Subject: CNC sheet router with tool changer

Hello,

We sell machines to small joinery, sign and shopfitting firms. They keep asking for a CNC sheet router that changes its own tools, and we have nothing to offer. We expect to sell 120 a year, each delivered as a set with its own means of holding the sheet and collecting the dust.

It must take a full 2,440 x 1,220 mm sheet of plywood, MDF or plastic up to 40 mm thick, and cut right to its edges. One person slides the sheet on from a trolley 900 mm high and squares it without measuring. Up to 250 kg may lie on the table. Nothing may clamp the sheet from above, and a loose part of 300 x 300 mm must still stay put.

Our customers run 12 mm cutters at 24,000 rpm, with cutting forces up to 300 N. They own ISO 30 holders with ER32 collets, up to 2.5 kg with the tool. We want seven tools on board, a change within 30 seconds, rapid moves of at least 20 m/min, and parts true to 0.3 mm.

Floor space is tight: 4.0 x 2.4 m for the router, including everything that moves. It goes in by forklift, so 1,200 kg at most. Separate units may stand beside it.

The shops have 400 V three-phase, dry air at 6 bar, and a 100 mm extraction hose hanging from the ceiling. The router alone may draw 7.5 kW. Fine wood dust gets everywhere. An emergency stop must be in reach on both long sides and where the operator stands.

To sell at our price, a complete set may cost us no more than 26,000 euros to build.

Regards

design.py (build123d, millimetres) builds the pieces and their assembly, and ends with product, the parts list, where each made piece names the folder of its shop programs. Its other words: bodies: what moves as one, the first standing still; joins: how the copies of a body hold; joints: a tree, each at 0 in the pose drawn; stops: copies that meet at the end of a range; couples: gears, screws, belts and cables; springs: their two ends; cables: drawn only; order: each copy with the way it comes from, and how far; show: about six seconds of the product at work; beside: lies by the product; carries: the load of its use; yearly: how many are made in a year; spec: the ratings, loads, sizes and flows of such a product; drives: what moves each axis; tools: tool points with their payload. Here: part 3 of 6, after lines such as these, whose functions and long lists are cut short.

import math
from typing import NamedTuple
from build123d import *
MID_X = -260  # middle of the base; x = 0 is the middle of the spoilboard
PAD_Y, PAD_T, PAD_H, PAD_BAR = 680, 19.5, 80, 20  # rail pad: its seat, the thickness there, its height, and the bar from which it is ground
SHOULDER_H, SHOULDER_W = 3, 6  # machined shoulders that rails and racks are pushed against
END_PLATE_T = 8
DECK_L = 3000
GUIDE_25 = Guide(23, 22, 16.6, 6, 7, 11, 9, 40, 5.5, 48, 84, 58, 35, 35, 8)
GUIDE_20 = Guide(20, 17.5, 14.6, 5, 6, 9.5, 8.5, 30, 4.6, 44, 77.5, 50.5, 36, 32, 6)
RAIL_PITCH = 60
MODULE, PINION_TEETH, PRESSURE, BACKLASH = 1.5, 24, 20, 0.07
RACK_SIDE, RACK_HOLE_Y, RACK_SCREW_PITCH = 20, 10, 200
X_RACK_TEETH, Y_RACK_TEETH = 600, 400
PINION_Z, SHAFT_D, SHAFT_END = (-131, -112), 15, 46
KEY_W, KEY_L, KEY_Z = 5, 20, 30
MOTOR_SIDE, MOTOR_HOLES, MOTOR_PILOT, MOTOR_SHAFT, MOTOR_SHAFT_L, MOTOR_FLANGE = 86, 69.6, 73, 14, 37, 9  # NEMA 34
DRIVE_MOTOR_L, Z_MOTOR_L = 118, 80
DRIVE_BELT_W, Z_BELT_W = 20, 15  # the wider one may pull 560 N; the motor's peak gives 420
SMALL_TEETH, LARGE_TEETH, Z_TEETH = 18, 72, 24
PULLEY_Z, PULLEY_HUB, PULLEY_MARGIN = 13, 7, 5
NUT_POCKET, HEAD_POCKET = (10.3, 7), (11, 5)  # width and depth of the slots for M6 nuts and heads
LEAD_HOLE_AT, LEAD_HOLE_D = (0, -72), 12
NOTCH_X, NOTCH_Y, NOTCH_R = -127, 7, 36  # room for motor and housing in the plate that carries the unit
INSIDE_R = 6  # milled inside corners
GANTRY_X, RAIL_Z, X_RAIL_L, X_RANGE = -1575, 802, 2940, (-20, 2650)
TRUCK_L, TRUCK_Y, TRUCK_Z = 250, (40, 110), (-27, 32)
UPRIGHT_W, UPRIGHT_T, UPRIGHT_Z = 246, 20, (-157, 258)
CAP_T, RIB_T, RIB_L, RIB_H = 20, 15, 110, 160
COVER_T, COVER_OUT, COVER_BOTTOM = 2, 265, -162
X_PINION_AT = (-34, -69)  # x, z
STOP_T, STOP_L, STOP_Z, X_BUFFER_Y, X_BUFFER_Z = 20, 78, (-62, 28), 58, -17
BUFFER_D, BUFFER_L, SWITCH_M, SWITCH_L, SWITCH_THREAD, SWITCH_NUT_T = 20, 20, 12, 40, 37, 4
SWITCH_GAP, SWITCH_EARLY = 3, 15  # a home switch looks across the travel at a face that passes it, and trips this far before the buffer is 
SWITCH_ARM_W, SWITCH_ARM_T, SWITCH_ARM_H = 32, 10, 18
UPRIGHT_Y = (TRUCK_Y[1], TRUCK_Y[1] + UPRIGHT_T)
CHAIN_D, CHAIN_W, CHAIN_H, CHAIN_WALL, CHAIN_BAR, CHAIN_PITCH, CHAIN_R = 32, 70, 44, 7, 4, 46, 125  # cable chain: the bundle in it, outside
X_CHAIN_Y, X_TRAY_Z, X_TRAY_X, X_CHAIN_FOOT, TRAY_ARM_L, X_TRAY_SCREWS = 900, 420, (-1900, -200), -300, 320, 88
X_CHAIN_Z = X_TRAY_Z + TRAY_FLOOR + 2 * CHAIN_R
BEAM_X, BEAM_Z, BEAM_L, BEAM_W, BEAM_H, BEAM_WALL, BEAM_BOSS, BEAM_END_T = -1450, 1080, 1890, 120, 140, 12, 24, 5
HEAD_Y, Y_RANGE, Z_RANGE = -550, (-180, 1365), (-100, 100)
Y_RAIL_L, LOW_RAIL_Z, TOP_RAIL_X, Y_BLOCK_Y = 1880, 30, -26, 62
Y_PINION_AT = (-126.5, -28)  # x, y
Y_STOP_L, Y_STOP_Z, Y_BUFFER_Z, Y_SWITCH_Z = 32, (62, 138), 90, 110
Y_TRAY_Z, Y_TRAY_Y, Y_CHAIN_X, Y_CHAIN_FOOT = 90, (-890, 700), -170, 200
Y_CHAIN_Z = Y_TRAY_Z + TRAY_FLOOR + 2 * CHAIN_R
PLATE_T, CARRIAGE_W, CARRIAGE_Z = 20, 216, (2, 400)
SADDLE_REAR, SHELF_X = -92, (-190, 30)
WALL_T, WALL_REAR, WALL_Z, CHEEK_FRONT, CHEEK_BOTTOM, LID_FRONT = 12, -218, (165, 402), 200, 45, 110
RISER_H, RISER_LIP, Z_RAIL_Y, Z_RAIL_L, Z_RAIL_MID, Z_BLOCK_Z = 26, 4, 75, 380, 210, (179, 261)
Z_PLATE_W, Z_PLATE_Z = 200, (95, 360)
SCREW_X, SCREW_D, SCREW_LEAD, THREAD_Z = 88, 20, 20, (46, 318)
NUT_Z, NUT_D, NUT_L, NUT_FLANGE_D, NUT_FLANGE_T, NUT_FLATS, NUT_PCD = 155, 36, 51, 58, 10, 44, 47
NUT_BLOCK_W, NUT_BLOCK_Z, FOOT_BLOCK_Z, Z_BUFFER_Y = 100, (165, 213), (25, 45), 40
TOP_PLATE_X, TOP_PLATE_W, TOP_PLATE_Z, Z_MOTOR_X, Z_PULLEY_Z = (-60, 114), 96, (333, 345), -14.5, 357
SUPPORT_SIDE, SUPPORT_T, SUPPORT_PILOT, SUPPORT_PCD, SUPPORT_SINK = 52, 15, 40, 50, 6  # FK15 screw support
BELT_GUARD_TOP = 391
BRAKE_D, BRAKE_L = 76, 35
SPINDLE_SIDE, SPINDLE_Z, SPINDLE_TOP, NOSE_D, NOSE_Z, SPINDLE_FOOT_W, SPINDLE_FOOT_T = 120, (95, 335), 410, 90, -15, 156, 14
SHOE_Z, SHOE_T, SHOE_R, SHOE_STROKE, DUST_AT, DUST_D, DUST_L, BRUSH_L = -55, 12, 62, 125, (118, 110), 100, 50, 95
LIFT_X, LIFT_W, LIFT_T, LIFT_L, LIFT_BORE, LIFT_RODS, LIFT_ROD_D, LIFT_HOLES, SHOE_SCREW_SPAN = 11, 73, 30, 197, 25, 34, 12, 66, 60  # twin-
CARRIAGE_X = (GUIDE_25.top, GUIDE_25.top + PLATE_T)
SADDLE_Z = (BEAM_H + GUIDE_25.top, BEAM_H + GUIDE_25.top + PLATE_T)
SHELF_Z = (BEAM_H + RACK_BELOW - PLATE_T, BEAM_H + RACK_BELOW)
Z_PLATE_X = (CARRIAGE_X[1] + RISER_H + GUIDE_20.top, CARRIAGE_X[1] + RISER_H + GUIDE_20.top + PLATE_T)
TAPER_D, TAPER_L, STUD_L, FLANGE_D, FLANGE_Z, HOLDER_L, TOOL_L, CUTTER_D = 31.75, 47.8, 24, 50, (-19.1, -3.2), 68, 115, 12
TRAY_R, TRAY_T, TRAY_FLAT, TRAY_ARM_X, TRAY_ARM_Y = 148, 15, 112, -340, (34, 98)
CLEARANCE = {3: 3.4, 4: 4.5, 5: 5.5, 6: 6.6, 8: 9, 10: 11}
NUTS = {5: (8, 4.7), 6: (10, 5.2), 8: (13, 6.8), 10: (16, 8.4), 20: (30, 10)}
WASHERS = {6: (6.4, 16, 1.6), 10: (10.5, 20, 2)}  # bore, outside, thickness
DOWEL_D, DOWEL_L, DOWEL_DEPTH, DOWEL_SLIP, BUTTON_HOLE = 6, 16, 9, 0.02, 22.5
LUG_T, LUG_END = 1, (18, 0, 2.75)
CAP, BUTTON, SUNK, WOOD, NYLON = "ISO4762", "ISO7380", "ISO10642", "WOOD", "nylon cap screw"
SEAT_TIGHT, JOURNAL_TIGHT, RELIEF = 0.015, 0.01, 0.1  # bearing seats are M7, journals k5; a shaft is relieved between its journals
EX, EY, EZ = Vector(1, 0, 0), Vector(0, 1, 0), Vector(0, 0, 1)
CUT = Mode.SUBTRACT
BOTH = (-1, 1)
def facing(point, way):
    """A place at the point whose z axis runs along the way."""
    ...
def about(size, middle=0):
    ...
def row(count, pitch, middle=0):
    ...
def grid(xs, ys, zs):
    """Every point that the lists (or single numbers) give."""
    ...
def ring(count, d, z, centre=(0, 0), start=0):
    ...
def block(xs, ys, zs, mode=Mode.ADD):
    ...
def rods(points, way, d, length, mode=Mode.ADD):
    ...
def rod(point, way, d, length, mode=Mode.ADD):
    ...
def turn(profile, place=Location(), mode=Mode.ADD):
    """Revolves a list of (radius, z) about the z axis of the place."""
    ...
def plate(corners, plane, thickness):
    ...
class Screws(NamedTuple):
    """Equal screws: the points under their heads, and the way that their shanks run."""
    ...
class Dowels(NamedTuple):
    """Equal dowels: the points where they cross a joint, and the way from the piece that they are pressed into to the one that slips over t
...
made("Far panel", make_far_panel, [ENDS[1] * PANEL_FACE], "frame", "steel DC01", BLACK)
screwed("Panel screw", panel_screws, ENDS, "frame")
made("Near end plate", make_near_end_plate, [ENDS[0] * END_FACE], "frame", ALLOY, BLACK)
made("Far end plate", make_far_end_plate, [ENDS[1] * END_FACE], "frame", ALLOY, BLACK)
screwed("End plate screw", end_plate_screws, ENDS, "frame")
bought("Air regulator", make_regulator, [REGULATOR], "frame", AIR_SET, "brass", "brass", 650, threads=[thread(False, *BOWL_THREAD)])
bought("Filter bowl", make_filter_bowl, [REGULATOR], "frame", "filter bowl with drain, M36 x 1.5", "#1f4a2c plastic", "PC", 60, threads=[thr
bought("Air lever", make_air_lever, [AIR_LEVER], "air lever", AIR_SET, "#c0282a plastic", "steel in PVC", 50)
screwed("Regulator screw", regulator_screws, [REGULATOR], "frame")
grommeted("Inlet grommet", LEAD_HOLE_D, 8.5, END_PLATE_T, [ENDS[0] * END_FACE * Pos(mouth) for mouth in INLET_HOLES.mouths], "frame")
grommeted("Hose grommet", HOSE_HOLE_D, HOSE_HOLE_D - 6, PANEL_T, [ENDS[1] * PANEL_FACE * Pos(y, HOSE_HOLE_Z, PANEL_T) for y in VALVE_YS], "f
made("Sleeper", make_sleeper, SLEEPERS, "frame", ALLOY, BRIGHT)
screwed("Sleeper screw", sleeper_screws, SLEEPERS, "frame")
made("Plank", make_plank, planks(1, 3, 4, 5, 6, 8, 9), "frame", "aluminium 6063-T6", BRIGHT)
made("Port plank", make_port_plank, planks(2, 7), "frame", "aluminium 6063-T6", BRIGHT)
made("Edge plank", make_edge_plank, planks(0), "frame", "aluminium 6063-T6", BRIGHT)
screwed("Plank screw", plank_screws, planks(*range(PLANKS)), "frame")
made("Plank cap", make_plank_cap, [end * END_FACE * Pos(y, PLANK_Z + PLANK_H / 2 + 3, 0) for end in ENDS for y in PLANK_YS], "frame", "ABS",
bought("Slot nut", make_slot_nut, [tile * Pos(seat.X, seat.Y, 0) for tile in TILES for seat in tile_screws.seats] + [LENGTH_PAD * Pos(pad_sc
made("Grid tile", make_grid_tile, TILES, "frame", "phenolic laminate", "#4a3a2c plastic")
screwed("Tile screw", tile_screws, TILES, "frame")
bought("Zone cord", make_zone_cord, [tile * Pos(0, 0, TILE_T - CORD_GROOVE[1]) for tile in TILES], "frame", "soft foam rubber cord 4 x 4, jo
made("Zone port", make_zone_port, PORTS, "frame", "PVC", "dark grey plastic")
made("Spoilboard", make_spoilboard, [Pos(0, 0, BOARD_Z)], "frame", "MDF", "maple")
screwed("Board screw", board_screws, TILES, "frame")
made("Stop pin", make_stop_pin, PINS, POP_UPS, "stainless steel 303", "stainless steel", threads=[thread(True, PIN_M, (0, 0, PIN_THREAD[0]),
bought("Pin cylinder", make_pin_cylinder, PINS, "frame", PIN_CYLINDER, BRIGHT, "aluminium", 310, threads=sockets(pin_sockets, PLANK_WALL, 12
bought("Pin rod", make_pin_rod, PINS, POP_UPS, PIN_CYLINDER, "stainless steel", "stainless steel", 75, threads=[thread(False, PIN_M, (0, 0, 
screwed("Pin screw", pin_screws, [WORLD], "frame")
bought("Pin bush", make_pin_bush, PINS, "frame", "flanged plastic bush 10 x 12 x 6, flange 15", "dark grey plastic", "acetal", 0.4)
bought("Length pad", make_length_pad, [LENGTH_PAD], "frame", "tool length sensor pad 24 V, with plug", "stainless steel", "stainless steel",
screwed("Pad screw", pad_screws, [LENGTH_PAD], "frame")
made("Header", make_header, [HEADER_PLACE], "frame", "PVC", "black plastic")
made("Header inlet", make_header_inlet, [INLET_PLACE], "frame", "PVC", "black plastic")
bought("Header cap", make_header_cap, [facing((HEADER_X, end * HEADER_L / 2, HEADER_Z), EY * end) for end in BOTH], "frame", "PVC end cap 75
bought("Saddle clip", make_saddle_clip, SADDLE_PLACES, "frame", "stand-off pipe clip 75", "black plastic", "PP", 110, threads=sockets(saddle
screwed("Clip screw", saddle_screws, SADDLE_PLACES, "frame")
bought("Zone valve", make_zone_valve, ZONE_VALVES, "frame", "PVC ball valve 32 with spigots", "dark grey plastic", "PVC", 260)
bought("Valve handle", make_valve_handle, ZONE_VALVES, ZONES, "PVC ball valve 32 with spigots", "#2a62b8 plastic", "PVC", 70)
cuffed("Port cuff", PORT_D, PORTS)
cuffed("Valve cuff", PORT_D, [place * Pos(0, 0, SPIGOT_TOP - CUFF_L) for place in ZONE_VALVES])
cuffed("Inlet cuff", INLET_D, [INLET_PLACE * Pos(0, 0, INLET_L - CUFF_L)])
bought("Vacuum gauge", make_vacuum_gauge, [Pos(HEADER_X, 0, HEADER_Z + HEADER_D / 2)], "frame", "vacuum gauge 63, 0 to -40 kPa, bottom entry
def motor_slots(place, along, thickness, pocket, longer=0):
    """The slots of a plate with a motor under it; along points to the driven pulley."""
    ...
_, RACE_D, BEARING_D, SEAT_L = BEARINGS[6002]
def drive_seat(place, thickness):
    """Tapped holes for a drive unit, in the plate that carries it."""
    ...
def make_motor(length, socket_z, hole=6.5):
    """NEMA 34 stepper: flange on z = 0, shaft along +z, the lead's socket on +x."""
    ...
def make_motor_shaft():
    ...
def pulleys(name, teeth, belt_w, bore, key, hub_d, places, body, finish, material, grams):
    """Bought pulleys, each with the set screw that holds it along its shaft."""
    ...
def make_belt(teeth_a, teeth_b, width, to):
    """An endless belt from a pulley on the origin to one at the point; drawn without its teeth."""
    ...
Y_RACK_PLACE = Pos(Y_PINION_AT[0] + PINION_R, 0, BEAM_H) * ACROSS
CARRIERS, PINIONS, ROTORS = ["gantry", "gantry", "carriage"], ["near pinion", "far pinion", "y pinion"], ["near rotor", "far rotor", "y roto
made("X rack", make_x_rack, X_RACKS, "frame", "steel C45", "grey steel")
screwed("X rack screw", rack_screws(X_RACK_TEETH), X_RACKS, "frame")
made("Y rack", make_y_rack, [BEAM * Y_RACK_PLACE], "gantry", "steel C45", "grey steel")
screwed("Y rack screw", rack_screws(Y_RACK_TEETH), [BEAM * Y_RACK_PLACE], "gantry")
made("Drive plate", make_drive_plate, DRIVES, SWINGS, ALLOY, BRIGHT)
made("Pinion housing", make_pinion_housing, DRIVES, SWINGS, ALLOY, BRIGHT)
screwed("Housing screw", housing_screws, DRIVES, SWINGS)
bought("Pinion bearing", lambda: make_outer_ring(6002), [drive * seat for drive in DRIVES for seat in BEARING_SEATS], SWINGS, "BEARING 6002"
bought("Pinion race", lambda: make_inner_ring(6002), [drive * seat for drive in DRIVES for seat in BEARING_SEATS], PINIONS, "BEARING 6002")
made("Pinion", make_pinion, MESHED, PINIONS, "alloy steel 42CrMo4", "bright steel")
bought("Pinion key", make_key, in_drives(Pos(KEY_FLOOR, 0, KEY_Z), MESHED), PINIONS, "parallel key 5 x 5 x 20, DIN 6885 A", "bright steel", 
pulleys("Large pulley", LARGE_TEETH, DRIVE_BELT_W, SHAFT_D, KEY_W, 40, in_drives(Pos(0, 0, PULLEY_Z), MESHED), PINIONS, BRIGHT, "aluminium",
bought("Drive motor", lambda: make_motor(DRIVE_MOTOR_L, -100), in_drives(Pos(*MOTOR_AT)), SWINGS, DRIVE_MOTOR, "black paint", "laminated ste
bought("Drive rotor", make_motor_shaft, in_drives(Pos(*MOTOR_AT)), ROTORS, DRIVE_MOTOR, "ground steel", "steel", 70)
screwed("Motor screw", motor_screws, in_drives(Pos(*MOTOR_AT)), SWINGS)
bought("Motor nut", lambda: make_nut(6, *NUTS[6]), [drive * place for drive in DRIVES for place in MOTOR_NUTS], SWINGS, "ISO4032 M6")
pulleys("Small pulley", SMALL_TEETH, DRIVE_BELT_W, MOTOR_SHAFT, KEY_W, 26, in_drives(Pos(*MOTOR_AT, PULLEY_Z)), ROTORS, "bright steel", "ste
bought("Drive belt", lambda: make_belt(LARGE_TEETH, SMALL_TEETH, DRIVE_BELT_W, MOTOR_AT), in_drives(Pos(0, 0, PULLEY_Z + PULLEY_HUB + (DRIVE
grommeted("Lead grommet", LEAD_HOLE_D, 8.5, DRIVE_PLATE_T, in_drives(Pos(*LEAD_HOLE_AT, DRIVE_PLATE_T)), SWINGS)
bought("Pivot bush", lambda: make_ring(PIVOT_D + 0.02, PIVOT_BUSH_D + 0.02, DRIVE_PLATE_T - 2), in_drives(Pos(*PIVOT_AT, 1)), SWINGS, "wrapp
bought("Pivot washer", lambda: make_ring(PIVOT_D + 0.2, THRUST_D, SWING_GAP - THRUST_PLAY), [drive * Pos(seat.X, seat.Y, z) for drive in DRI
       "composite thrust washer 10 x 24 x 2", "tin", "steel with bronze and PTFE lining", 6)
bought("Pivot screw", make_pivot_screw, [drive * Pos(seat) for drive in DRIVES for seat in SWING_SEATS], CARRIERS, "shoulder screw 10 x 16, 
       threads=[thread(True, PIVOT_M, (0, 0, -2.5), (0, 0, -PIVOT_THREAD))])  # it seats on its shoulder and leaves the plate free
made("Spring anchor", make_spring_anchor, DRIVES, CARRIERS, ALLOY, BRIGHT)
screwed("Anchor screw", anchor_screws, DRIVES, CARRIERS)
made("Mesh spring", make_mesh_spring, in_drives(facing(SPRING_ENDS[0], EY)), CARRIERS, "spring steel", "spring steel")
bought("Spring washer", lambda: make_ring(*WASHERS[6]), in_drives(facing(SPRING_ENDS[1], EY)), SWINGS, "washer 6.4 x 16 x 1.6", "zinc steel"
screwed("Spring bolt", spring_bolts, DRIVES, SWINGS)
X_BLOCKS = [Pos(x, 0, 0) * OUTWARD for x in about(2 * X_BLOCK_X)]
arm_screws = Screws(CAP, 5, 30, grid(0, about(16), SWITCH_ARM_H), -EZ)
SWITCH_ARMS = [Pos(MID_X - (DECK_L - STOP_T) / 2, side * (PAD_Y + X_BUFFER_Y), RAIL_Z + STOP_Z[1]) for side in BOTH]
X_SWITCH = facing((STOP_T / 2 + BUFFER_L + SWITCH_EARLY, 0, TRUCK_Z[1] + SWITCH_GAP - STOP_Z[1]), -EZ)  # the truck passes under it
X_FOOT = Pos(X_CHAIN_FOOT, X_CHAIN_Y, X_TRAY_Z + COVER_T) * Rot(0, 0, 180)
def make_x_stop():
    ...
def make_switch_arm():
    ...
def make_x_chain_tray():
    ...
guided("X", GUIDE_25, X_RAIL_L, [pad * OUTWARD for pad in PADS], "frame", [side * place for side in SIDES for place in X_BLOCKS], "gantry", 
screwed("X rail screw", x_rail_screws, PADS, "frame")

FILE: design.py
made("X stop", make_x_stop, [pad * place for pad in PADS for place in X_STOP_PLACES], "frame", ALLOY, BLACK)
screwed("X stop screw", x_stop_screws, PARTS["X stop"][1], "frame")
buffered("X buffer", [facing((MID_X + end * (DECK_L / 2 - STOP_T), side * (PAD_Y + X_BUFFER_Y), RAIL_Z + X_BUFFER_Z), EX * -end) for end in BOTH for side in BOTH], "frame")
made("Switch arm", make_switch_arm, SWITCH_ARMS, "frame", ALLOY, BLACK)
screwed("Switch arm screw", arm_screws, SWITCH_ARMS, "frame")
switched("X home switch", [arm * X_SWITCH for arm in SWITCH_ARMS], "frame", X_SWITCH.position.Z - SWITCH_ARM_H - SWITCH_NUT_T)
made("X chain tray", make_x_chain_tray, [Pos(0, 0, X_TRAY_Z)], "frame", "steel DC01", BLACK)
screwed("X tray screw", x_tray_screws, [WORLD], "frame")


# ---------------------------------------------------------------- Uprights

TRUCK_T = TRUCK_Y[1] - TRUCK_Y[0]
CAP_Z = (UPRIGHT_Z[1], UPRIGHT_Z[1] + CAP_T)
CAP_OUT = COVER_OUT - COVER_T
truck_screws = [block_screws(GUIDE_25, 70, TRUCK_T - 7).moved(place) for place in X_BLOCKS]
upright_screws = Screws(CAP, 10, 40, grid(about(80), UPRIGHT_Y[1], [-12, 18]), -EY)
DOWELS = grid(about(36), TRUCK_Y[1], 3)
cap_screws = Screws(CAP, 8, 30, grid([-90, -30, 30, 90], sum(UPRIGHT_Y) / 2, CAP_Z[1] - 9), -EZ)
rib_top_screws = Screws(CAP, 8, 30, grid(0, about(60, UPRIGHT_Y[1] + RIB_L / 2), CAP_Z[1] - 9), -EZ)
rib_side_screws = Screws(CAP, 8, 30, grid(0, UPRIGHT_Y[0] + 9, about(80, CAP_Z[0] - RIB_H / 2 - 10)), EY)
beam_screws = Screws(CAP, 8, 35, grid(about(64, -BEAM_W / 2), [PAD_Y + y for y in (160, 235)], -CAP_T), EZ)
carousel_screws = Screws(CAP, 8, 30, grid([-321, -238], [47, 85], TRAY_T), -EZ)
cap_dowels = Dowels(grid(about(120), sum(UPRIGHT_Y) / 2, CAP_Z[0]), EZ)
CAP_DOWEL_HOLE, CAP_SLOT = cap_dowels.hole_and_slot()
beam_dowels = Dowels(grid(about(64, -BEAM_W / 2), PAD_Y + 197, 0), EZ)  # on the far side only; the near side follows its rail before it is tightened
tray_dowels = Dowels(grid([-330, -275], sum(TRAY_ARM_Y) / 2, 0), EZ)
cover_screws = [Screws(BUTTON, 5, 12, grid(end * (UPRIGHT_W / 2 + COVER_T), sum(UPRIGHT_Y) / 2, [10, 120, 235]), EX * -end) for end in BOTH]
GANTRY_BOX = Pos(-65, UPRIGHT_Y[1], 150) * OUTWARD
BOX_W, BOX_H, BOX_D = 80, 110, 56
box_screws = ear_screws(BOX_W, BOX_H, length=12)
UPRIGHT_EARTH = Pos(0, UPRIGHT_Y[1], 60) * OUTWARD
BEAM_LEAD_AT, BEAM_LEAD_D = Vector(-BEAM_W / 2, PAD_Y + 197, 0), 28  # where the leads enter the hollow beam
CHAIN_RISE_AT = Vector(Y_CHAIN_X, PAD_Y + 160, 0)  # where the Y chain leaves the far upright
TRUCK_HOLES = (
    *(passing(screws, TRUCK_T - 7, 7) for screws in truck_screws), tapped(upright_screws, UPRIGHT_T), Holes(DOWELS, -EY, 8, 14, False, reamed=True),
    tapped(carousel_screws.moved(SIDES[0].inverse() * CAROUSEL), TRAY_T), tray_dowels.moved(SIDES[0].inverse() * CAROUSEL).pressed())
UPRIGHT_HOLES = (
    passing(upright_screws, UPRIGHT_T), Holes(DOWELS, EY, 8.02, UPRIGHT_T, reamed=True), passing(rib_side_screws, UPRIGHT_T - 9, 9), *drive_seat(UPRIGHT_DRIVE, UPRIGHT_T),
    tapped(box_screws.moved(GANTRY_BOX), 3), tapped(earth_screws.moved(UPRIGHT_EARTH), LUG_T), tapped(cap_screws, CAP_T - 9), cap_dowels.pressed(), *(tapped(screws, COVER_T) for screws in cover_screws))
RIB_HOLES = (tapped(rib_top_screws, CAP_T - 9), tapped(rib_side_screws, UPRIGHT_T - 9))


def cap_holes(side):
    into = SIDES[side > 0].inverse() * BEAM
    way = lambda point, d: Holes([(into * Pos(point.X, side * point.Y, 0)).position], -EZ, d, CAP_T)
    return (passing(cap_screws, CAP_T - 9, 9), passing(rib_top_screws, CAP_T - 9, 9), passing(beam_screws.on_side(side).moved(into), CAP_T), way(BEAM_LEAD_AT, BEAM_LEAD_D), CAP_DOWEL_HOLE,
            *[way(CHAIN_RISE_AT, 40.5), beam_dowels.moved(into).pressed()] * (side > 0))


COVER_PLACE = Location(Plane(origin=(0, COVER_OUT, 0), x_dir=EX, z_dir=-EY))
STOP_BUTTON = facing((UPRIGHT_W / 2 + COVER_T, 205, 160), EX)
CAROUSEL_GLAND = facing((-UPRIGHT_W / 2 - COVER_T, 200, -20), -EX)
CHAIN_GLAND = Location(Plane(origin=(-UPRIGHT_W / 2 - COVER_T, X_CHAIN_Y - PAD_Y, X_CHAIN_Z - RAIL_Z), x_dir=EY, z_dir=-EX))
DRIVER_HOLES = [CHAIN_GLAND * Pos(seat.X, seat.Y, 0) for seat in driver_screws.seats]


def cover(*more):
    depth = COVER_OUT - UPRIGHT_Y[0]
    holes = [passing(screws.moved(COVER_PLACE.inverse()), COVER_T) for screws in cover_screws] + [wall_hole(COVER_PLACE.inverse() * place, d, COVER_T) for place, d in ((STOP_BUTTON, BUTTON_HOLE), *more)]
    return Tray(about(UPRIGHT_W + 2 * COVER_T), (COVER_BOTTOM, CAP_Z[1]), COVER_T, {"-x": depth, "+x": depth, "-y": depth - UPRIGHT_T}, tuple(holes))


NEAR_COVER, FAR_COVER = cover((CAROUSEL_GLAND, 20.5)), cover((CHAIN_GLAND, 40.5), *((place, CLEARANCE[5]) for place in DRIVER_HOLES))


def make_truck():
    with BuildPart() as truck:
        block(about(TRUCK_L), TRUCK_Y, TRUCK_Z)
        drill(*TRUCK_HOLES)
    return truck.part

def make_upright_plate():
    (x, z), half, (foot, top) = X_PINION_AT, UPRIGHT_W / 2, UPRIGHT_Z
    notch = [(x - NOTCH_R, foot), (x - NOTCH_R, z + NOTCH_R, 20), (x + NOTCH_R, z + NOTCH_R, 20), (x + NOTCH_R, z + NOTCH_Y, INSIDE_R), (x - NOTCH_X, z + NOTCH_Y, INSIDE_R), (x - NOTCH_X, foot)]
    with BuildPart() as upright:
        plate([(-half, foot), *notch, (half, foot), (half, top), (-half, top)], Plane.XZ.offset(-UPRIGHT_Y[1]), UPRIGHT_T)
        drill(*UPRIGHT_HOLES)
    return upright.part


def make_upright_rib():
    y, top = UPRIGHT_Y[1], CAP_Z[0]
    with BuildPart() as rib:
        plate([(y, top - RIB_H), (y + 35, top - RIB_H, 5), (y + RIB_L, top - 35, 5), (y + RIB_L, top), (y, top)], Plane.YZ.offset(-RIB_T / 2), RIB_T)
        drill(*RIB_HOLES)
    return rib.part


def upright_cap(side):
    half = UPRIGHT_W / 2
    with BuildPart() as cap:
        plate([(-half, UPRIGHT_Y[0]), (half, UPRIGHT_Y[0]), (half, CAP_OUT, 3), (-half, CAP_OUT, 3)], Plane.XY.offset(CAP_Z[0]), CAP_T)
        drill(*cap_holes(side))
        slot(CAP_SLOT)
    return cap.part


def make_near_cap():
    return upright_cap(-1)


def make_far_cap():
    return upright_cap(1)


def make_near_cover():
    return folded(NEAR_COVER)


def make_far_cover():
    return folded(FAR_COVER)


def make_stop_button():
    with BuildPart() as button:
        turn([(0, -16), (11, -16), (11, 0), (15, 0), (15, 9), (11, 9), (11, 18), (20, 18), (20, 25), (14, 31), (0, 33)])
    return button.part


def make_contact_block():
    with BuildPart() as contacts:
        block(about(30), about(40), (-42, 0))
        chamfer(contacts.edges().filter_by(Axis.Z), 3)
        rod((0, 0, 0), -EZ, 22, 17, CUT)
    return contacts.part


def make_junction_box():
    return make_case(BOX_W, BOX_H, BOX_D)


EMERGENCY_STOP = "emergency stop button 22, mushroom 40, turn to release, two normally closed contacts 24 V 2 A"
STOP_BODIES = ["gantry", "gantry", "frame"]  # one on each upright, one at the operator's station
made("Truck", make_truck, SIDES, "gantry", ALLOY, BRIGHT)
screwed("Truck screw", truck_screws, SIDES, "gantry")
bought("Truck dowel", lambda: make_dowel(8, 24), [side * facing(point - EY * 12, EY) for side in SIDES for point in DOWELS], "gantry", "ISO2338 8x24")
made("Upright plate", make_upright_plate, SIDES, "gantry", ALLOY, BLACK)
screwed("Upright screw", upright_screws, SIDES, "gantry")
made("Upright rib", make_upright_rib, SIDES, "gantry", ALLOY, BRIGHT)
made("Near cap", make_near_cap, SIDES[:1], "gantry", ALLOY, BLACK)
made("Far cap", make_far_cap, SIDES[1:], "gantry", ALLOY, BLACK)
screwed("Cap screw", [rib_side_screws, cap_screws, rib_top_screws], SIDES, "gantry")
dowelled("Cap dowel", cap_dowels, SIDES, "gantry")
made("Near cover", make_near_cover, [SIDES[0] * COVER_PLACE], "gantry", "steel DC01", BLACK)
made("Far cover", make_far_cover, [SIDES[1] * COVER_PLACE], "gantry", "steel DC01", BLACK)
screwed("Cover screw", cover_screws, SIDES, "gantry")
bought("Stop button", make_stop_button, [side * STOP_BUTTON for side in SIDES] + [STATION * STATION_STOP], STOP_BODIES, EMERGENCY_STOP, "#a8231f plastic", "PA6", 35, threads=[thread(True, 22, (0, 0, 0), (0, 0, -16), 1)])
bought("Stop contacts", make_contact_block, [side * STOP_BUTTON * Pos(0, 0, -COVER_T) for side in SIDES] + [STATION * STATION_STOP * Pos(0, 0, -END_PLATE_T)], STOP_BODIES, EMERGENCY_STOP, "black plastic", "PA6", 35, threads=[thread(False, 22, (0, 0, 0), (0, 0, -17), 1)])
bought("Gantry box", make_junction_box, [side * GANTRY_BOX for side in SIDES], "gantry", "junction box 80 x 110 with keyed sockets, 400 V 16 A", "grey plastic", "PC", 320)
screwed("Box screw", box_screws, [side * GANTRY_BOX for side in SIDES], "gantry")
lugged("Upright lug", [side * UPRIGHT_EARTH for side in SIDES], "gantry")
screwed("Upright earth screw", earth_screws, PARTS["Upright lug"][1], "gantry")
glanded("Cap gland", 40, CHAIN_D + 0.5, [BEAM * facing(CHAIN_RISE_AT - EZ * CAP_T, -EZ)], CAP_T, "gantry")
glanded("Carousel gland", 20, 12.5, [SIDES[0] * CAROUSEL_GLAND], COVER_T, "gantry")
glanded("Upright gland", 40, CHAIN_D + 0.5, [SIDES[1] * CHAIN_GLAND], COVER_T, "gantry")
chained("X", 41, X_FOOT, "frame", SIDES[1] * CHAIN_GLAND, "gantry")
bought("X chain driver nut", lambda: make_nut(5, *NUTS[5]), [SIDES[1] * place * facing((0, 0, -COVER_T), -EZ) for place in DRIVER_HOLES], "gantry", "ISO4032 M5")


# ---------------------------------------------------------------- Beam

Y_RAILS = [Location(Plane(origin=(0, 0, LOW_RAIL_Z), x_dir=EY, z_dir=EX)), Pos(TOP_RAIL_X, 0, BEAM_H) * CROSSWISE]
y_rail_screws = [rail_screws(GUIDE_25, Y_RAIL_L, 25).moved(place) for place in Y_RAILS]
beam_end_screws = Screws(BUTTON, 6, 16, grid(about(BEAM_W - BEAM_BOSS, -BEAM_W / 2), BEAM_L / 2 + BEAM_END_T, about(BEAM_H - BEAM_BOSS, BEAM_H / 2)), -EY)
BEAM_ENDS = [Pos(-BEAM_W, 0, 0) * Rot(0, 0, 180), WORLD]
y_stop_screws = Screws(CAP, 6, 35, grid(Y_STOP_L - 10, 0, about(40, Y_BUFFER_Z)), -EX)
Y_STOPS = [Pos(0, HEAD_Y + Y_RANGE[end > 0] + end * (STOP_T + BUFFER_L), 0) for end in BOTH]
STRIKER = Pos(CARRIAGE_X[0], 0, 0) * Rot(0, 0, 180)
y_tray_screws = Screws(BUTTON, 5, 12, grid(-BEAM_W - COVER_T, row(5, 380, sum(Y_TRAY_Y) / 2), Y_TRAY_Z + 24), EX)
Y_STOP_HOLES = (passing(y_stop_screws, Y_STOP_L - 10, 10), threads([Vector(20, STOP_T / 2, Y_BUFFER_Z)], -EY, 6, STOP_T, True))
Y_SWITCH = facing((CARRIAGE_X[0] - Y_STOP_L - SWITCH_GAP, HEAD_Y + Y_RANGE[0] - STOP_T / 2 + SWITCH_EARLY, Y_SWITCH_Z), EX)  # it stands in the beam's wall, and the striker passes it
Y_FOOT = Pos(Y_CHAIN_X, Y_CHAIN_FOOT, Y_TRAY_Z + COVER_T) * ACROSS
LOW_SHOULDER, TOP_SHOULDER, RACK_SHOULDER = LOW_RAIL_Z - GUIDE_25.width / 2, TOP_RAIL_X - GUIDE_25.width / 2, Y_RACK_PLACE.position.X + RACK_SIDE - MODULE
BEAM_SECTION = [(-BEAM_W, 0), (0, 0), (0, BEAM_H), (-BEAM_W, BEAM_H)]
BEAM_GUSSET = 2 * (BEAM_BOSS - BEAM_WALL) - 6  # the corners are filled for the end screws
BEAM_HOLLOW = [(-BEAM_W / 2 + sx * (BEAM_W / 2 - BEAM_WALL - a), BEAM_H / 2 + sz * (BEAM_H / 2 - BEAM_WALL - b))
               for sx, sz in ((-1, -1), (1, -1), (1, 1), (-1, 1)) for a, b in [(0, BEAM_GUSSET / 2), (BEAM_GUSSET / 2, 0)][::sx * sz]]
BEAM_HOLES = (
    *(tapped(screws, 13, BEAM_WALL) for screws in y_rail_screws),
    tapped(rack_screws(Y_RACK_TEETH).moved(Y_RACK_PLACE), RACK_SIDE, BEAM_WALL + 4),
    *(tapped(beam_screws.on_side(side), CAP_T, BEAM_WALL) for side in BOTH),
    *(tapped(beam_end_screws.moved(end), BEAM_END_T) for end in BEAM_ENDS),
    *(tapped(y_stop_screws.moved(place), Y_STOP_L - 10, BEAM_WALL) for place in Y_STOPS),
    tapped(y_tray_screws, COVER_T, BEAM_WALL),
    Holes(grid(BEAM_LEAD_AT.X, about(2 * BEAM_LEAD_AT.Y), 0), EZ, BEAM_LEAD_D, BEAM_WALL),
    threads([Vector(0, Y_SWITCH.position.Y, Y_SWITCH_Z)], -EX, SWITCH_M, BEAM_WALL, True, 1), beam_dowels.slipped())
BEAM_END_HOLES = (passing(beam_end_screws.moved(Pos(0, -BEAM_L / 2, 0)), BEAM_END_T),)
Y_TRAY = Tray((-BEAM_W - 96, -BEAM_W), Y_TRAY_Y, COVER_T, {"+x": 36, "-x": 22}, (
    passing(y_tray_screws.moved(Pos(0, 0, -Y_TRAY_Z)), COVER_T), passing(chain_foot_screws.moved(Pos(0, 0, -Y_TRAY_Z) * Y_FOOT), CHAIN_BAR + COVER_T, start=CHAIN_BAR)))


def make_beam():
    with BuildPart() as beam:
        with BuildSketch(Plane.XZ):
            Polygon(*BEAM_SECTION, align=None)
            Polygon(*BEAM_HOLLOW, align=None, mode=CUT)
        extrude(amount=BEAM_L / 2, both=True)
        block((0, SHOULDER_H), about(BEAM_L), (LOW_SHOULDER - SHOULDER_W, LOW_SHOULDER))  # what milling the seats leaves of the extrusion's three lands
        for xs in ((TOP_SHOULDER - SHOULDER_W, TOP_SHOULDER), (RACK_SHOULDER, RACK_SHOULDER + SHOULDER_W)):
            block(xs, about(BEAM_L), (BEAM_H, BEAM_H + SHOULDER_H))
        drill(*BEAM_HOLES)
    return beam.part


def make_beam_end():
    with BuildPart() as end:
        plate([(x, z, 2) for x, z in BEAM_SECTION], Plane.XZ.offset(-BEAM_END_T), BEAM_END_T)
        drill(*BEAM_END_HOLES)
    return end.part


def make_y_stop():
    with BuildPart() as stop:
        block((0, Y_STOP_L), about(STOP_T), Y_STOP_Z)
        drill(*Y_STOP_HOLES)
    return stop.part


def make_y_chain_tray():
    return folded(Y_TRAY)


Y_BLOCKS = [Pos(0, y, 0) * rail for rail in Y_RAILS for y in about(2 * Y_BLOCK_Y)]
made("Beam", make_beam, [BEAM], "gantry", "aluminium 6063-T6", BLACK)
screwed("Beam screw", [beam_screws.on_side(side) for side in BOTH], [BEAM], "gantry")
dowelled("Beam dowel", beam_dowels, [BEAM], "gantry")
made("Beam end", make_beam_end, [BEAM * end * Pos(0, BEAM_L / 2, 0) for end in BEAM_ENDS], "gantry", ALLOY, BLACK)
screwed("Beam end screw", beam_end_screws, [BEAM * end for end in BEAM_ENDS], "gantry")
guided("Y", GUIDE_25, Y_RAIL_L, [BEAM * rail for rail in Y_RAILS], "gantry", [HEAD * place for place in Y_BLOCKS], "carriage", 3.21, 510)
screwed("Y rail screw", y_rail_screws, [BEAM], "gantry")
made("Y stop", make_y_stop, [BEAM * place for place in Y_STOPS] + [HEAD * STRIKER], CARRIERS, ALLOY, BLACK)
screwed("Y stop screw", y_stop_screws, PARTS["Y stop"][1], CARRIERS)
buffered("Y buffer", [BEAM * place * facing((20, -end * STOP_T / 2, Y_BUFFER_Z), EY * -end) for place, end in zip(Y_STOPS, BOTH)], "gantry")
switched("Y home switch", [BEAM * Y_SWITCH], "gantry", -Y_SWITCH.position.X)
grommeted("Beam grommet", BEAM_LEAD_D, BEAM_LEAD_D - 4, CAP_T + BEAM_WALL, [BEAM * facing(point, -EZ) for point in grid(BEAM_LEAD_AT.X, about(2 * BEAM_LEAD_AT.Y), -CAP_T)], "gantry")
made("Y chain tray", make_y_chain_tray, [BEAM * Pos(0, 0, Y_TRAY_Z)], "gantry", "steel DC01", BLACK)
screwed("Y tray screw", y_tray_screws, [BEAM], "gantry")


# ---------------------------------------------------------------- Y carriage


def side_screws(side, xs, zs):
    return Screws(CAP, 6, 20, grid(xs, side * (HALF_W + WALL_GRIP), zs), EY * -side)


HALF_W, WALL_GRIP = CARRIAGE_W / 2, WALL_T - 7
Z_RAILS = [Location(Plane(origin=(CARRIAGE_X[1] + RISER_H, y, Z_RAIL_MID), x_dir=EZ, z_dir=EX)) for y in about(2 * Z_RAIL_Y)]
Z_BLOCKS = [Pos(0, 0, z - Z_RAIL_MID) * rail for rail in Z_RAILS for z in Z_BLOCK_Z]
y_block_screws = [block_screws(GUIDE_25, 20, PLATE_T - 7).moved(place) for place in Y_BLOCKS]
saddle_bolts = Screws(CAP, 8, 30, grid(CARRIAGE_X[1] - 9, [-54, -20, 20, 54], sum(SADDLE_Z) / 2), -EX)
z_rail_screws = [rail_screws(GUIDE_20, Z_RAIL_L, 45).moved(place) for place in Z_RAILS]
Z_RAIL_GRIP = GUIDE_20.height - GUIDE_20.sink_depth
wall_saddle_screws = [side_screws(side, [-70, 20], sum(SADDLE_Z) / 2) for side in BOTH]
wall_shelf_screws = [side_screws(side, [-105, -45, 15], sum(SHELF_Z) / 2) for side in BOTH]
cheek_screws = [side_screws(side, sum(CARRIAGE_X) / 2, [75, 180, 285, 370]) for side in BOTH]
lid_top_screws = Screws(BUTTON, 5, 12, grid([-180, 10], about(CARRIAGE_W + WALL_T), WALL_Z[1] + COVER_T), -EZ)
lid_rear_screws = Screws(BUTTON, 5, 12, grid(WALL_REAR - COVER_T, about(CARRIAGE_W + WALL_T), 200), EX)
top_plate_screws = Screws(CAP, 6, 25, grid(sum(CARRIAGE_X) / 2, [-38, -14, 14, 38], TOP_PLATE_Z[1]), -EZ)
FOOT_BLOCK_L = Z_PLATE_X[0] - 4 - CARRIAGE_X[1]
foot_block_screws = Screws(CAP, 6, 55, grid(CARRIAGE_X[1] + FOOT_BLOCK_L - 10, about(54), sum(FOOT_BLOCK_Z) / 2), -EX)
HEAD_BOX = Location(Plane(origin=(-120, HALF_W, 360), x_dir=EZ, z_dir=-EY))
HEAD_EARTH = Location(Plane(origin=(10, HALF_W, 310), x_dir=-EX, z_dir=-EY))
HEAD_GLAND = Location(Plane(origin=(Y_CHAIN_X, -HALF_W - WALL_T, Y_CHAIN_Z), x_dir=EX, z_dir=-EY))
LID_GLANDS = [Pos(x, y, WALL_Z[1] + COVER_T) for x, y in ((-30, -80), (-75, -40), (-75, -80))]
saddle_dowels = Dowels(grid(CARRIAGE_X[0], about(74), sum(SADDLE_Z) / 2), -EX)
riser_dowels = Dowels(grid(about(5 * RAIL_PITCH), 0, -RISER_H), EZ)
RISER_DOWEL_HOLE, RISER_SLOT = riser_dowels.hole_and_slot()
top_dowels = Dowels(grid(sum(CARRIAGE_X) / 2, about(52), TOP_PLATE_Z[0]), EZ)
Z_SWITCH = facing((CARRIAGE_X[1] + RISER_H / 2, NUT_BLOCK_W / 2 + SWITCH_GAP, NUT_BLOCK_Z[1] + Z_RANGE[1] - SWITCH_EARLY), -EY)  # it stands in a riser, and the nut block passes it
Z_SWITCH_LEAD = facing((CARRIAGE_X[1], 95, 330), EX)
CARRIAGE_HOLES = (
    *(passing(screws, PLATE_T - 7, 7) for screws in y_block_screws[:2]), passing(saddle_bolts, PLATE_T - 9, 9),
    *(tapped(screws, Z_RAIL_GRIP + RISER_H, PLATE_T) for screws in z_rail_screws), tapped(foot_block_screws, FOOT_BLOCK_L - 10, PLATE_T),
    tapped(y_stop_screws.moved(STRIKER), Y_STOP_L - 10, PLATE_T), *(tapped(screws, WALL_GRIP) for screws in cheek_screws), tapped(top_plate_screws, TOP_PLATE_Z[1] - TOP_PLATE_Z[0]),
    saddle_dowels.pressed(), top_dowels.pressed(), *(riser_dowels.moved(rail).pressed() for rail in Z_RAILS), wall_hole(Z_SWITCH_LEAD, LEAD_HOLE_D, PLATE_T))
SADDLE_HOLES = (*(passing(screws, PLATE_T - 7, 7) for screws in y_block_screws[2:]), tapped(saddle_bolts, PLATE_T - 9), saddle_dowels.slipped(), *(tapped(screws, WALL_GRIP) for screws in wall_saddle_screws))
SHELF_HOLES = (*drive_seat(SHELF_DRIVE, PLATE_T), *(tapped(screws, WALL_GRIP) for screws in wall_shelf_screws))
RISER_Y = (-GUIDE_20.width / 2, GUIDE_20.width / 2 + RISER_LIP)
RISER_HOLES = (
    passing(rail_screws(GUIDE_20, Z_RAIL_L, 45), Z_RAIL_GRIP + RISER_H, start=Z_RAIL_GRIP), RISER_DOWEL_HOLE,
    threads([Vector(Z_SWITCH.position.Z - Z_RAIL_MID, RISER_Y[0], -RISER_H / 2)], EY, SWITCH_M, RISER_Y[1] - RISER_Y[0], True, 1))


def wall_holes(side):
    own = lambda screws: screws.where(lambda seat: seat.Y * side > 0)
    entry = [tapped(box_screws.moved(HEAD_BOX), 3, WALL_T), tapped(earth_screws.moved(HEAD_EARTH), LUG_T, WALL_T)] if side > 0 else [wall_hole(HEAD_GLAND, 40.5, WALL_T), tapped(driver_screws.moved(HEAD_GLAND), CHAIN_BAR, WALL_T)]
    return (passing(wall_saddle_screws[side > 0], WALL_GRIP, 7), passing(wall_shelf_screws[side > 0], WALL_GRIP, 7), tapped(own(lid_top_screws), COVER_T), tapped(own(lid_rear_screws), COVER_T), *entry)


def cheek_holes(side):
    return (passing(cheek_screws[side > 0], WALL_GRIP, 7),)


LID_PLACE = Pos(0, 0, WALL_Z[1] + COVER_T) * Rot(180, 0, 0)
HEAD_LID = Tray((WALL_REAR - COVER_T, LID_FRONT), about(CARRIAGE_W + 2 * WALL_T), COVER_T, {"-x": WALL_Z[1] + COVER_T - WALL_Z[0]}, (
    *(passing(screws.moved(LID_PLACE.inverse()), COVER_T) for screws in (lid_top_screws, lid_rear_screws)), *(wall_hole(LID_PLACE.inverse() * place, 20.5, COVER_T) for place in LID_GLANDS)))


def make_carriage_plate():
    notch, floor, (foot, top) = TOP_PLATE_W / 2 + INSIDE_R + 1, TOP_PLATE_Z[0], CARRIAGE_Z
    with BuildPart() as carriage:
        plate([(-HALF_W, foot), (HALF_W, foot), (HALF_W, top), (notch, top), (notch, floor, INSIDE_R), (-notch, floor, INSIDE_R), (-notch, top), (-HALF_W, top)], Plane.YZ.offset(CARRIAGE_X[0]), PLATE_T)
        drill(*CARRIAGE_HOLES)
    return carriage.part


def make_saddle():
    with BuildPart() as saddle:
        block((SADDLE_REAR, CARRIAGE_X[0]), about(CARRIAGE_W), SADDLE_Z)
        drill(*SADDLE_HOLES)
    return saddle.part


def make_shelf():
    (x, y), (rear, front), motor = Y_PINION_AT, SHELF_X, MOTOR_SIDE / 2 + 4
    drive_room = [(x + NOTCH_Y, HALF_W), (x + NOTCH_Y, y + NOTCH_R, 3), (x + NOTCH_R, y + NOTCH_R, 20), (x + NOTCH_R, y - NOTCH_R, 20), (rear, y - NOTCH_R)]
    motor_room = [(front, -motor), (Z_MOTOR_X - motor, -motor, INSIDE_R), (Z_MOTOR_X - motor, motor, INSIDE_R), (front, motor)]
    with BuildPart() as shelf:
        plate([(rear, -HALF_W), (front, -HALF_W), *motor_room, (front, HALF_W), *drive_room], Plane.XY.offset(SHELF_Z[0]), PLATE_T)
        drill(*SHELF_HOLES)
    return shelf.part


def flank(side, corners, holes):
    with BuildPart() as sheet:
        plate(corners, Plane.XZ.offset(-side * HALF_W - WALL_T * (side > 0)), WALL_T)
        drill(*holes)
    return sheet.part


WALL_CORNERS = [(WALL_REAR, WALL_Z[0]), (CARRIAGE_X[0], WALL_Z[0]), (CARRIAGE_X[0], WALL_Z[1]), (WALL_REAR, WALL_Z[1], 4)]

CHEEK_CORNERS = [(CARRIAGE_X[0], CHEEK_BOTTOM), (CHEEK_FRONT, CHEEK_BOTTOM, 8), (CHEEK_FRONT, SPINDLE_Z[1], 8), (LID_FRONT, SPINDLE_Z[1], INSIDE_R), (LID_FRONT, WALL_Z[1]), (CARRIAGE_X[0], WALL_Z[1])]


def make_near_wall():
    return flank(-1, WALL_CORNERS, wall_holes(-1))


def make_far_wall():
    return flank(1, WALL_CORNERS, wall_holes(1))


def make_near_cheek():
    return flank(-1, CHEEK_CORNERS, cheek_holes(-1))


def make_far_cheek():
    return flank(1, CHEEK_CORNERS, cheek_holes(1))


def make_head_lid():
    return folded(HEAD_LID)


def make_riser():
    with BuildPart() as riser:
        block(about(Z_RAIL_L), RISER_Y, (-RISER_H, 0))
        block(about(Z_RAIL_L), (GUIDE_20.width / 2, RISER_Y[1]), (0, SHOULDER_H))  # the rail's shoulder
        drill(*RISER_HOLES)
        slot(RISER_SLOT)
    return riser.part


def in_head(*places):
    return [HEAD * place for place in places or [WORLD]]


made("Carriage plate", make_carriage_plate, [HEAD], "carriage", ALLOY, BLACK)
made("Saddle", make_saddle, [HEAD], "carriage", ALLOY, BRIGHT)
screwed("Y block screw", y_block_screws, [HEAD], "carriage")
screwed("Saddle bolt", saddle_bolts, [HEAD], "carriage")
dowelled("Saddle dowel", saddle_dowels, [HEAD], "carriage")
made("Shelf", make_shelf, [HEAD], "carriage", ALLOY, BRIGHT)
made("Near wall", make_near_wall, [HEAD], "carriage", ALLOY, BLACK)
made("Far wall", make_far_wall, [HEAD], "carriage", ALLOY, BLACK)
screwed("Wall screw", wall_saddle_screws + wall_shelf_screws, [HEAD], "carriage")
made("Near cheek", make_near_cheek, [HEAD], "carriage", ALLOY, BRIGHT)
made("Far cheek", make_far_cheek, [HEAD], "carriage", ALLOY, BRIGHT)
screwed("Cheek screw", cheek_screws, [HEAD], "carriage")
made("Head lid", make_head_lid, in_head(LID_PLACE), "carriage", "steel DC01", BLACK)
screwed("Lid screw", [lid_top_screws, lid_rear_screws], [HEAD], "carriage")
glanded("Lid gland", 20, 12.5, in_head(*LID_GLANDS), COVER_T, "carriage")
bought("Head box", make_junction_box, in_head(HEAD_BOX), "carriage", "junction box 80 x 110 with keyed sockets, 400 V 16 A", "grey plastic", "PC", 320)
screwed("Head box screw", box_screws, in_head(HEAD_BOX), "carriage")
glanded("Head gland", 40, CHAIN_D + 0.5, in_head(HEAD_GLAND), WALL_T, "carriage")
chained("Y", 37, BEAM * Y_FOOT, "gantry", HEAD * HEAD_GLAND, "carriage")
lugged("Head lug", in_head(HEAD_EARTH), "carriage")
screwed("Head earth screw", earth_screws, in_head(HEAD_EARTH), "carriage")


# ---------------------------------------------------------------- Z axis

SUPPORT_Z = TOP_PLATE_Z[0] - SUPPORT_T
support_screws = Screws(CAP, 5, 20, ring(4, SUPPORT_PCD, SUPPORT_Z + SUPPORT_SINK, (SCREW_X, 0), 45), EZ)  # their heads are sunk, which leaves the buffer 5 of stroke
nut_screws = Screws(CAP, 6, 20, ring(4, NUT_PCD, NUT_Z, (SCREW_X, 0), 45), EZ)
nut_block_screws = Screws(CAP, 6, 25, grid(Z_PLATE_X[1] - 7, about(56), about(26, sum(NUT_BLOCK_Z) / 2)), -EX)
z_block_screws = [block_screws(GUIDE_20, 20, PLATE_T - 5.5).moved(place) for place in Z_BLOCKS]
spindle_screws = Screws(CAP, 8, 30, grid(Z_PLATE_X[1] + SPINDLE_FOOT_T, about(SPINDLE_FOOT_W - 18), [112, 220, 318]), -EX)
spindle_dowels = Dowels(grid(Z_PLATE_X[1], 0, about(180, sum(SPINDLE_Z) / 2)), -EX)  # they stand in the two 6 H7 holes of the spindle's foot
Z_PLATE_DOWEL_HOLE, Z_PLATE_SLOT = spindle_dowels.hole_and_slot()
Z_MOTOR = Pos(Z_MOTOR_X, 0, TOP_PLATE_Z[0]) * Rot(0, 0, 90)
TOP_T = TOP_PLATE_Z[1] - TOP_PLATE_Z[0]
Z_MOTOR_GRIP = TOP_T - HEAD_POCKET[1]
z_motor_screws = Screws(CAP, 6, 16, grid(about(MOTOR_HOLES), about(MOTOR_HOLES), Z_MOTOR_GRIP), -EZ)
TOP_PLATE_SLOTS = motor_slots(Z_MOTOR, EX, TOP_T, HEAD_POCKET)
belt_guard_screws = [Screws(BUTTON, 4, 8, grid(about(40, Z_MOTOR_X), side * (TOP_PLATE_W / 2 + COVER_T), sum(TOP_PLATE_Z) / 2), EY * -side) for side in BOTH]
Z_PULLEY_L = PULLEY_HUB + Z_BELT_W + PULLEY_MARGIN
BELT_GUARD_PLACE = Pos(0, 0, BELT_GUARD_TOP) * Rot(180, 0, 0)
BELT_GUARD = Tray(TOP_PLATE_X, about(TOP_PLATE_W + 2 * COVER_T), COVER_T, dict.fromkeys(("-y", "+y"), BELT_GUARD_TOP - TOP_PLATE_Z[0]) | dict.fromkeys(("-x", "+x"), BELT_GUARD_TOP - TOP_PLATE_Z[1] - 1), (
    *(passing(screws.moved(BELT_GUARD_PLACE.inverse()), COVER_T) for screws in belt_guard_screws),))
TOP_PLATE_HOLES = (
    *(tapped(screws, COVER_T) for screws in belt_guard_screws),
    Holes([Vector(SCREW_X, 0, TOP_PLATE_Z[1])], -EZ, SUPPORT_PILOT, TOP_T, reamed=True),
    passing(top_plate_screws, TOP_T), top_dowels.slipped(TOP_T), tapped(support_screws, SUPPORT_T - SUPPORT_SINK, TOP_T),
    threads([Vector(SCREW_X, Z_BUFFER_Y, TOP_PLATE_Z[1])], -EZ, 6, TOP_T, True))
FOOT_T = FOOT_BLOCK_Z[1] - FOOT_BLOCK_Z[0]
FLOATING_Z = THREAD_Z[0] - 3 - SEAT_L
FOOT_BLOCK_HOLES = (  # the floating bearing slides in its H7 bore, 0.5 clear of the shoulder
    Holes([Vector(SCREW_X, 0, FOOT_BLOCK_Z[1])], -EZ, BEARING_D, FOOT_BLOCK_Z[1] - FLOATING_Z + 0.5, False, reamed=True), Holes([Vector(SCREW_X, 0, FOOT_BLOCK_Z[1])], -EZ, 28, FOOT_T), passing(foot_block_screws, FOOT_BLOCK_L - 10, 10),
    threads([Vector(SCREW_X, Z_BUFFER_Y, FOOT_BLOCK_Z[1])], -EZ, 6, FOOT_T, True))
NUT_BLOCK_HOLES = (Holes([Vector(SCREW_X, 0, NUT_BLOCK_Z[0])], EZ, NUT_D, NUT_BLOCK_Z[1] - NUT_BLOCK_Z[0], reamed=True), tapped(nut_screws, NUT_FLANGE_T), tapped(nut_block_screws, PLATE_T - 7))
Z_PLATE_HOLES = (*(passing(screws, PLATE_T - 5.5, 5.5) for screws in z_block_screws), passing(nut_block_screws, PLATE_T - 7, 7), tapped(spindle_screws, SPINDLE_FOOT_T, PLATE_T), Z_PLATE_DOWEL_HOLE)
SUPPORT_TOP = TOP_PLATE_Z[1] + 3


def make_top_plate():
    with BuildPart() as top:
        plate([(x, y, 3) for x, y in ((TOP_PLATE_X[0], -TOP_PLATE_W / 2), (TOP_PLATE_X[1], -TOP_PLATE_W / 2), (TOP_PLATE_X[1], TOP_PLATE_W / 2), (TOP_PLATE_X[0], TOP_PLATE_W / 2))], Plane.XY.offset(TOP_PLATE_Z[0]), TOP_T)
        drill(*TOP_PLATE_HOLES)
        slot(*TOP_PLATE_SLOTS)
    return top.part


def make_belt_guard():
    return folded(BELT_GUARD)


def make_foot_block():
    with BuildPart() as foot:
        block((CARRIAGE_X[1], CARRIAGE_X[1] + FOOT_BLOCK_L), about(NUT_BLOCK_W), FOOT_BLOCK_Z)
        drill(*FOOT_BLOCK_HOLES)
    return foot.part


def make_nut_block():
    with BuildPart() as holder:
        block((CARRIAGE_X[1] + 4, Z_PLATE_X[0]), about(NUT_BLOCK_W), NUT_BLOCK_Z)
        drill(*NUT_BLOCK_HOLES)
    return holder.part


def make_z_plate():
    with BuildPart() as slide:
        block(Z_PLATE_X, about(Z_PLATE_W), Z_PLATE_Z)
        drill(*Z_PLATE_HOLES)
        slot(Z_PLATE_SLOT)
    return slide.part


def make_ball_screw():
    r, j, end = SCREW_D / 2, SHAFT_D / 2, Z_PULLEY_Z + Z_PULLEY_L
    with BuildPart() as screw:
        journal = [(j - 0.5, FLOATING_Z - 3), (j + JOURNAL_TIGHT / 2, FLOATING_Z - 2.5), (j + JOURNAL_TIGHT / 2, FLOATING_Z + SEAT_L)]
        turn([(0, FLOATING_Z - 3), *journal, (r, FLOATING_Z + SEAT_L), (r, THREAD_Z[1]), (j, THREAD_Z[1]), (j, Z_PULLEY_Z), (6, Z_PULLEY_Z), (6, end - 0.5), (5.5, end), (0, end)])
        block((3.5, 7.2), about(4), (Z_PULLEY_Z + 4, end - 3))  # its key
    return screw.part


def make_ball_nut():
    with BuildPart() as nut:
        rod((SCREW_X, 0, NUT_Z), EZ, NUT_FLANGE_D, NUT_FLANGE_T)
        block(about(NUT_FLATS, SCREW_X), about(NUT_FLANGE_D), (NUT_Z, NUT_Z + NUT_L), Mode.INTERSECT)
        rod((SCREW_X, 0, NUT_Z), EZ, NUT_D - 0.02, NUT_L)
        rod((SCREW_X, 0, NUT_Z), EZ, SCREW_D, NUT_L, CUT)
        rods(nut_screws.seats, EZ, 6.6, NUT_FLANGE_T, CUT)
    return nut.part


def make_support():
    with BuildPart() as support:
        block(about(SUPPORT_SIDE, SCREW_X), about(SUPPORT_SIDE), (SUPPORT_Z, TOP_PLATE_Z[0]))
        chamfer(support.edges().filter_by(Axis.Z), 5)
        rod((SCREW_X, 0, SUPPORT_Z), EZ, SUPPORT_PILOT - 0.02, SUPPORT_TOP - SUPPORT_Z)
        turn([(0, SUPPORT_Z), (11.05, SUPPORT_Z), (11.05, SUPPORT_Z + 4), (14.05, SUPPORT_Z + 4), (14.05, SUPPORT_TOP - 4), (11.05, SUPPORT_TOP - 4), (11.05, SUPPORT_TOP), (0, SUPPORT_TOP)], Pos(SCREW_X, 0, 0), CUT)
        drill(passing(support_screws, SUPPORT_T - SUPPORT_SINK, SUPPORT_SINK))
    return support.part


def make_support_races():
    with BuildPart() as races:
        turn([(SHAFT_D / 2, SUPPORT_Z), (11, SUPPORT_Z), (11, SUPPORT_Z + 4.02), (14, SUPPORT_Z + 4.02), (14, SUPPORT_TOP - 4.02), (11, SUPPORT_TOP - 4.02), (11, SUPPORT_TOP + 0.5), (SHAFT_D / 2, SUPPORT_TOP + 0.5)])
    return races.part


def make_brake():
    with BuildPart() as brake:
        turn([(0, 0), (BRAKE_D / 2, 0), (BRAKE_D / 2, -8), (BRAKE_D / 2 - 3, -8), (BRAKE_D / 2 - 3, -13), (BRAKE_D / 2, -13), (BRAKE_D / 2, 2 - BRAKE_L), (BRAKE_D / 2 - 2, -BRAKE_L), (0, -BRAKE_L)])
        rod((BRAKE_D / 2 - 2, 0, -24), EX, 10, 6)
    return brake.part


BALL_SCREW = "ball screw and nut 20 x 20, thread 272 long, 5 kN or more"
Z_MOTOR_SOLD = "NEMA stepper motor 34, 86 x 80, flange tapped M6, keyed shaft 14, 4.5 N m, 5.5 A, with power-off brake 2 N m 24 V"
FIXED_SUPPORT = "ball screw support FK15 with paired angular-contact bearings"
ON_SCREW = Pos(SCREW_X, 0, 0)
made("Riser", make_riser, in_head(*Z_RAILS), "carriage", ALLOY, BRIGHT)
dowelled("Riser dowel", riser_dowels, in_head(*Z_RAILS), "carriage")
guided("Z", GUIDE_20, Z_RAIL_L, in_head(*Z_RAILS), "carriage", in_head(*Z_BLOCKS), "slide", 2.21, 300)
screwed("Z rail screw", z_rail_screws, [HEAD], "carriage")
made("Top plate", make_top_plate, [HEAD], "carriage", ALLOY, BLACK)
screwed("Top plate screw", top_plate_screws, [HEAD], "carriage")
dowelled("Top plate dowel", top_dowels, [HEAD], "carriage")
bought("Screw support", make_support, [HEAD], "carriage", FIXED_SUPPORT, "blackened steel", "steel", 330)
bought("Support races", make_support_races, in_head(ON_SCREW), "z screw", FIXED_SUPPORT, "ground steel", "bearing steel", 60)
screwed("Support screw", support_screws, [HEAD], "carriage")
bought("Ball screw", make_ball_screw, in_head(ON_SCREW), "z screw", BALL_SCREW, "bright steel", "bearing steel", 800, threads=[thread(True, SCREW_D, (0, 0, THREAD_Z[0]), (0, 0, THREAD_Z[1]), SCREW_LEAD), thread(True, SHAFT_D, (0, 0, SUPPORT_TOP - 3), (0, 0, Z_PULLEY_Z), 1)])
bought("Lock nut", lambda: make_nut(SHAFT_D, 22, 8), in_head(Pos(SCREW_X, 0, SUPPORT_TOP + 0.5)), "z screw", "bearing lock nut M15 x 1", "blackened steel", "steel", 15, threads=[thread(False, SHAFT_D, (0, 0, 0), (0, 0, 8), 1)])
bought("Ball nut", make_ball_nut, [HEAD], "slide", BALL_SCREW, "grey steel", "bearing steel", 338, threads=[thread(False, SCREW_D, (SCREW_X, 0, NUT_Z), (SCREW_X, 0, NUT_Z + NUT_L), SCREW_LEAD)])
made("Nut block", make_nut_block, [HEAD], "slide", ALLOY, BRIGHT)
screwed("Nut screw", nut_screws, [HEAD], "slide")
made("Foot block", make_foot_block, [HEAD], "carriage", ALLOY, BRIGHT)
screwed("Foot block screw", foot_block_screws, [HEAD], "carriage")
bought("Floating bearing", lambda: make_outer_ring(6002), in_head(Pos(SCREW_X, 0, FLOATING_Z)), "carriage", "BEARING 6002")
bought("Floating race", lambda: make_inner_ring(6002), in_head(Pos(SCREW_X, 0, FLOATING_Z)), "z screw", "BEARING 6002")
buffered("Z buffer", in_head(Pos(SCREW_X, Z_BUFFER_Y, FOOT_BLOCK_Z[1]), facing((SCREW_X, Z_BUFFER_Y, TOP_PLATE_Z[0]), -EZ)), "carriage")
switched("Z home switch", in_head(Z_SWITCH), "carriage", Z_SWITCH.position.Y - Z_RAIL_Y + RISER_Y[0] - SWITCH_NUT_T)
grommeted("Switch grommet", LEAD_HOLE_D, 8.5, PLATE_T, in_head(Z_SWITCH_LEAD), "carriage")
bought("Z motor", lambda: make_motor(Z_MOTOR_L, -45, z_motor_screws.m), in_head(Z_MOTOR), "carriage", Z_MOTOR_SOLD, "black paint", "laminated steel", 2280, threads=sockets(z_motor_screws, Z_MOTOR_GRIP, MOTOR_FLANGE))
bought("Z brake", make_brake, in_head(Z_MOTOR * Pos(0, 0, -Z_MOTOR_L)), "carriage", Z_MOTOR_SOLD, "grey steel", "steel", 700)
bought("Z rotor", make_motor_shaft, in_head(Z_MOTOR), "z rotor", Z_MOTOR_SOLD, "ground steel", "steel", 70)
screwed("Z motor screw", z_motor_screws, in_head(Z_MOTOR), "carriage")
pulleys("Z motor pulley", Z_TEETH, Z_BELT_W, MOTOR_SHAFT, KEY_W, 28, in_head(Z_MOTOR * Pos(0, 0, Z_PULLEY_Z - PULLEY_HUB - TOP_PLATE_Z[0])), "z rotor", BRIGHT, "aluminium", 55)
pulleys("Z screw pulley", Z_TEETH, Z_BELT_W, 12, 4, 28, in_head(Pos(SCREW_X, 0, Z_PULLEY_Z + Z_PULLEY_L) * Rot(180, 0, 0)), "z screw", BRIGHT, "aluminium", 60)
bought("Z belt", lambda: make_belt(Z_TEETH, Z_TEETH, Z_BELT_W, (Z_MOTOR_X - SCREW_X, 0)), in_head(Pos(SCREW_X, 0, Z_PULLEY_Z + (Z_BELT_W + PULLEY_MARGIN) / 2)), "carriage", "timing belt 5GT, 15 wide, endless, 325 long", "black rubber", "rubber", 17, flexible=True)
made("Belt guard", make_belt_guard, in_head(BELT_GUARD_PLACE), "carriage", "steel DC01", BLACK)
screwed("Belt guard screw", belt_guard_screws, [HEAD], "carriage")
made("Z plate", make_z_plate, [HEAD], "slide", ALLOY, BRIGHT)
screwed("Z block screw", z_block_screws, [HEAD], "slide")
screwed("Nut block screw", nut_block_screws, [HEAD], "slide")


# ---------------------------------------------------------------- Spindle, holders and dust shoe: the origin lies on the tool's axis

HALF_SPINDLE = SPINDLE_SIDE / 2
TAPER_TOP_D = TAPER_D - TAPER_L * 7 / 24
lift_screws = Screws(CAP, 4, 40, grid(about(LIFT_HOLES, LIFT_X), HALF_SPINDLE + LIFT_T, [130, 240]), -EY)
VALVE_BLOCK = Location(Plane(origin=(HALF_SPINDLE, 0, 285), x_dir=-EZ, z_dir=EX))
valve_screws = ear_screws(50, 80, length=10)
ROD_PLATE_Z = (SHOE_Z + SHOE_T, SHOE_Z + SHOE_T + 15)
LIFT_Y = HALF_SPINDLE + LIFT_T / 2
SHOE_WASHER_T = WASHERS[6][2]
shoe_screws = Screws(CAP, 6, 25, grid(about(SHOE_SCREW_SPAN, LIFT_X), LIFT_Y, SHOE_Z - SHOE_WASHER_T), EZ)
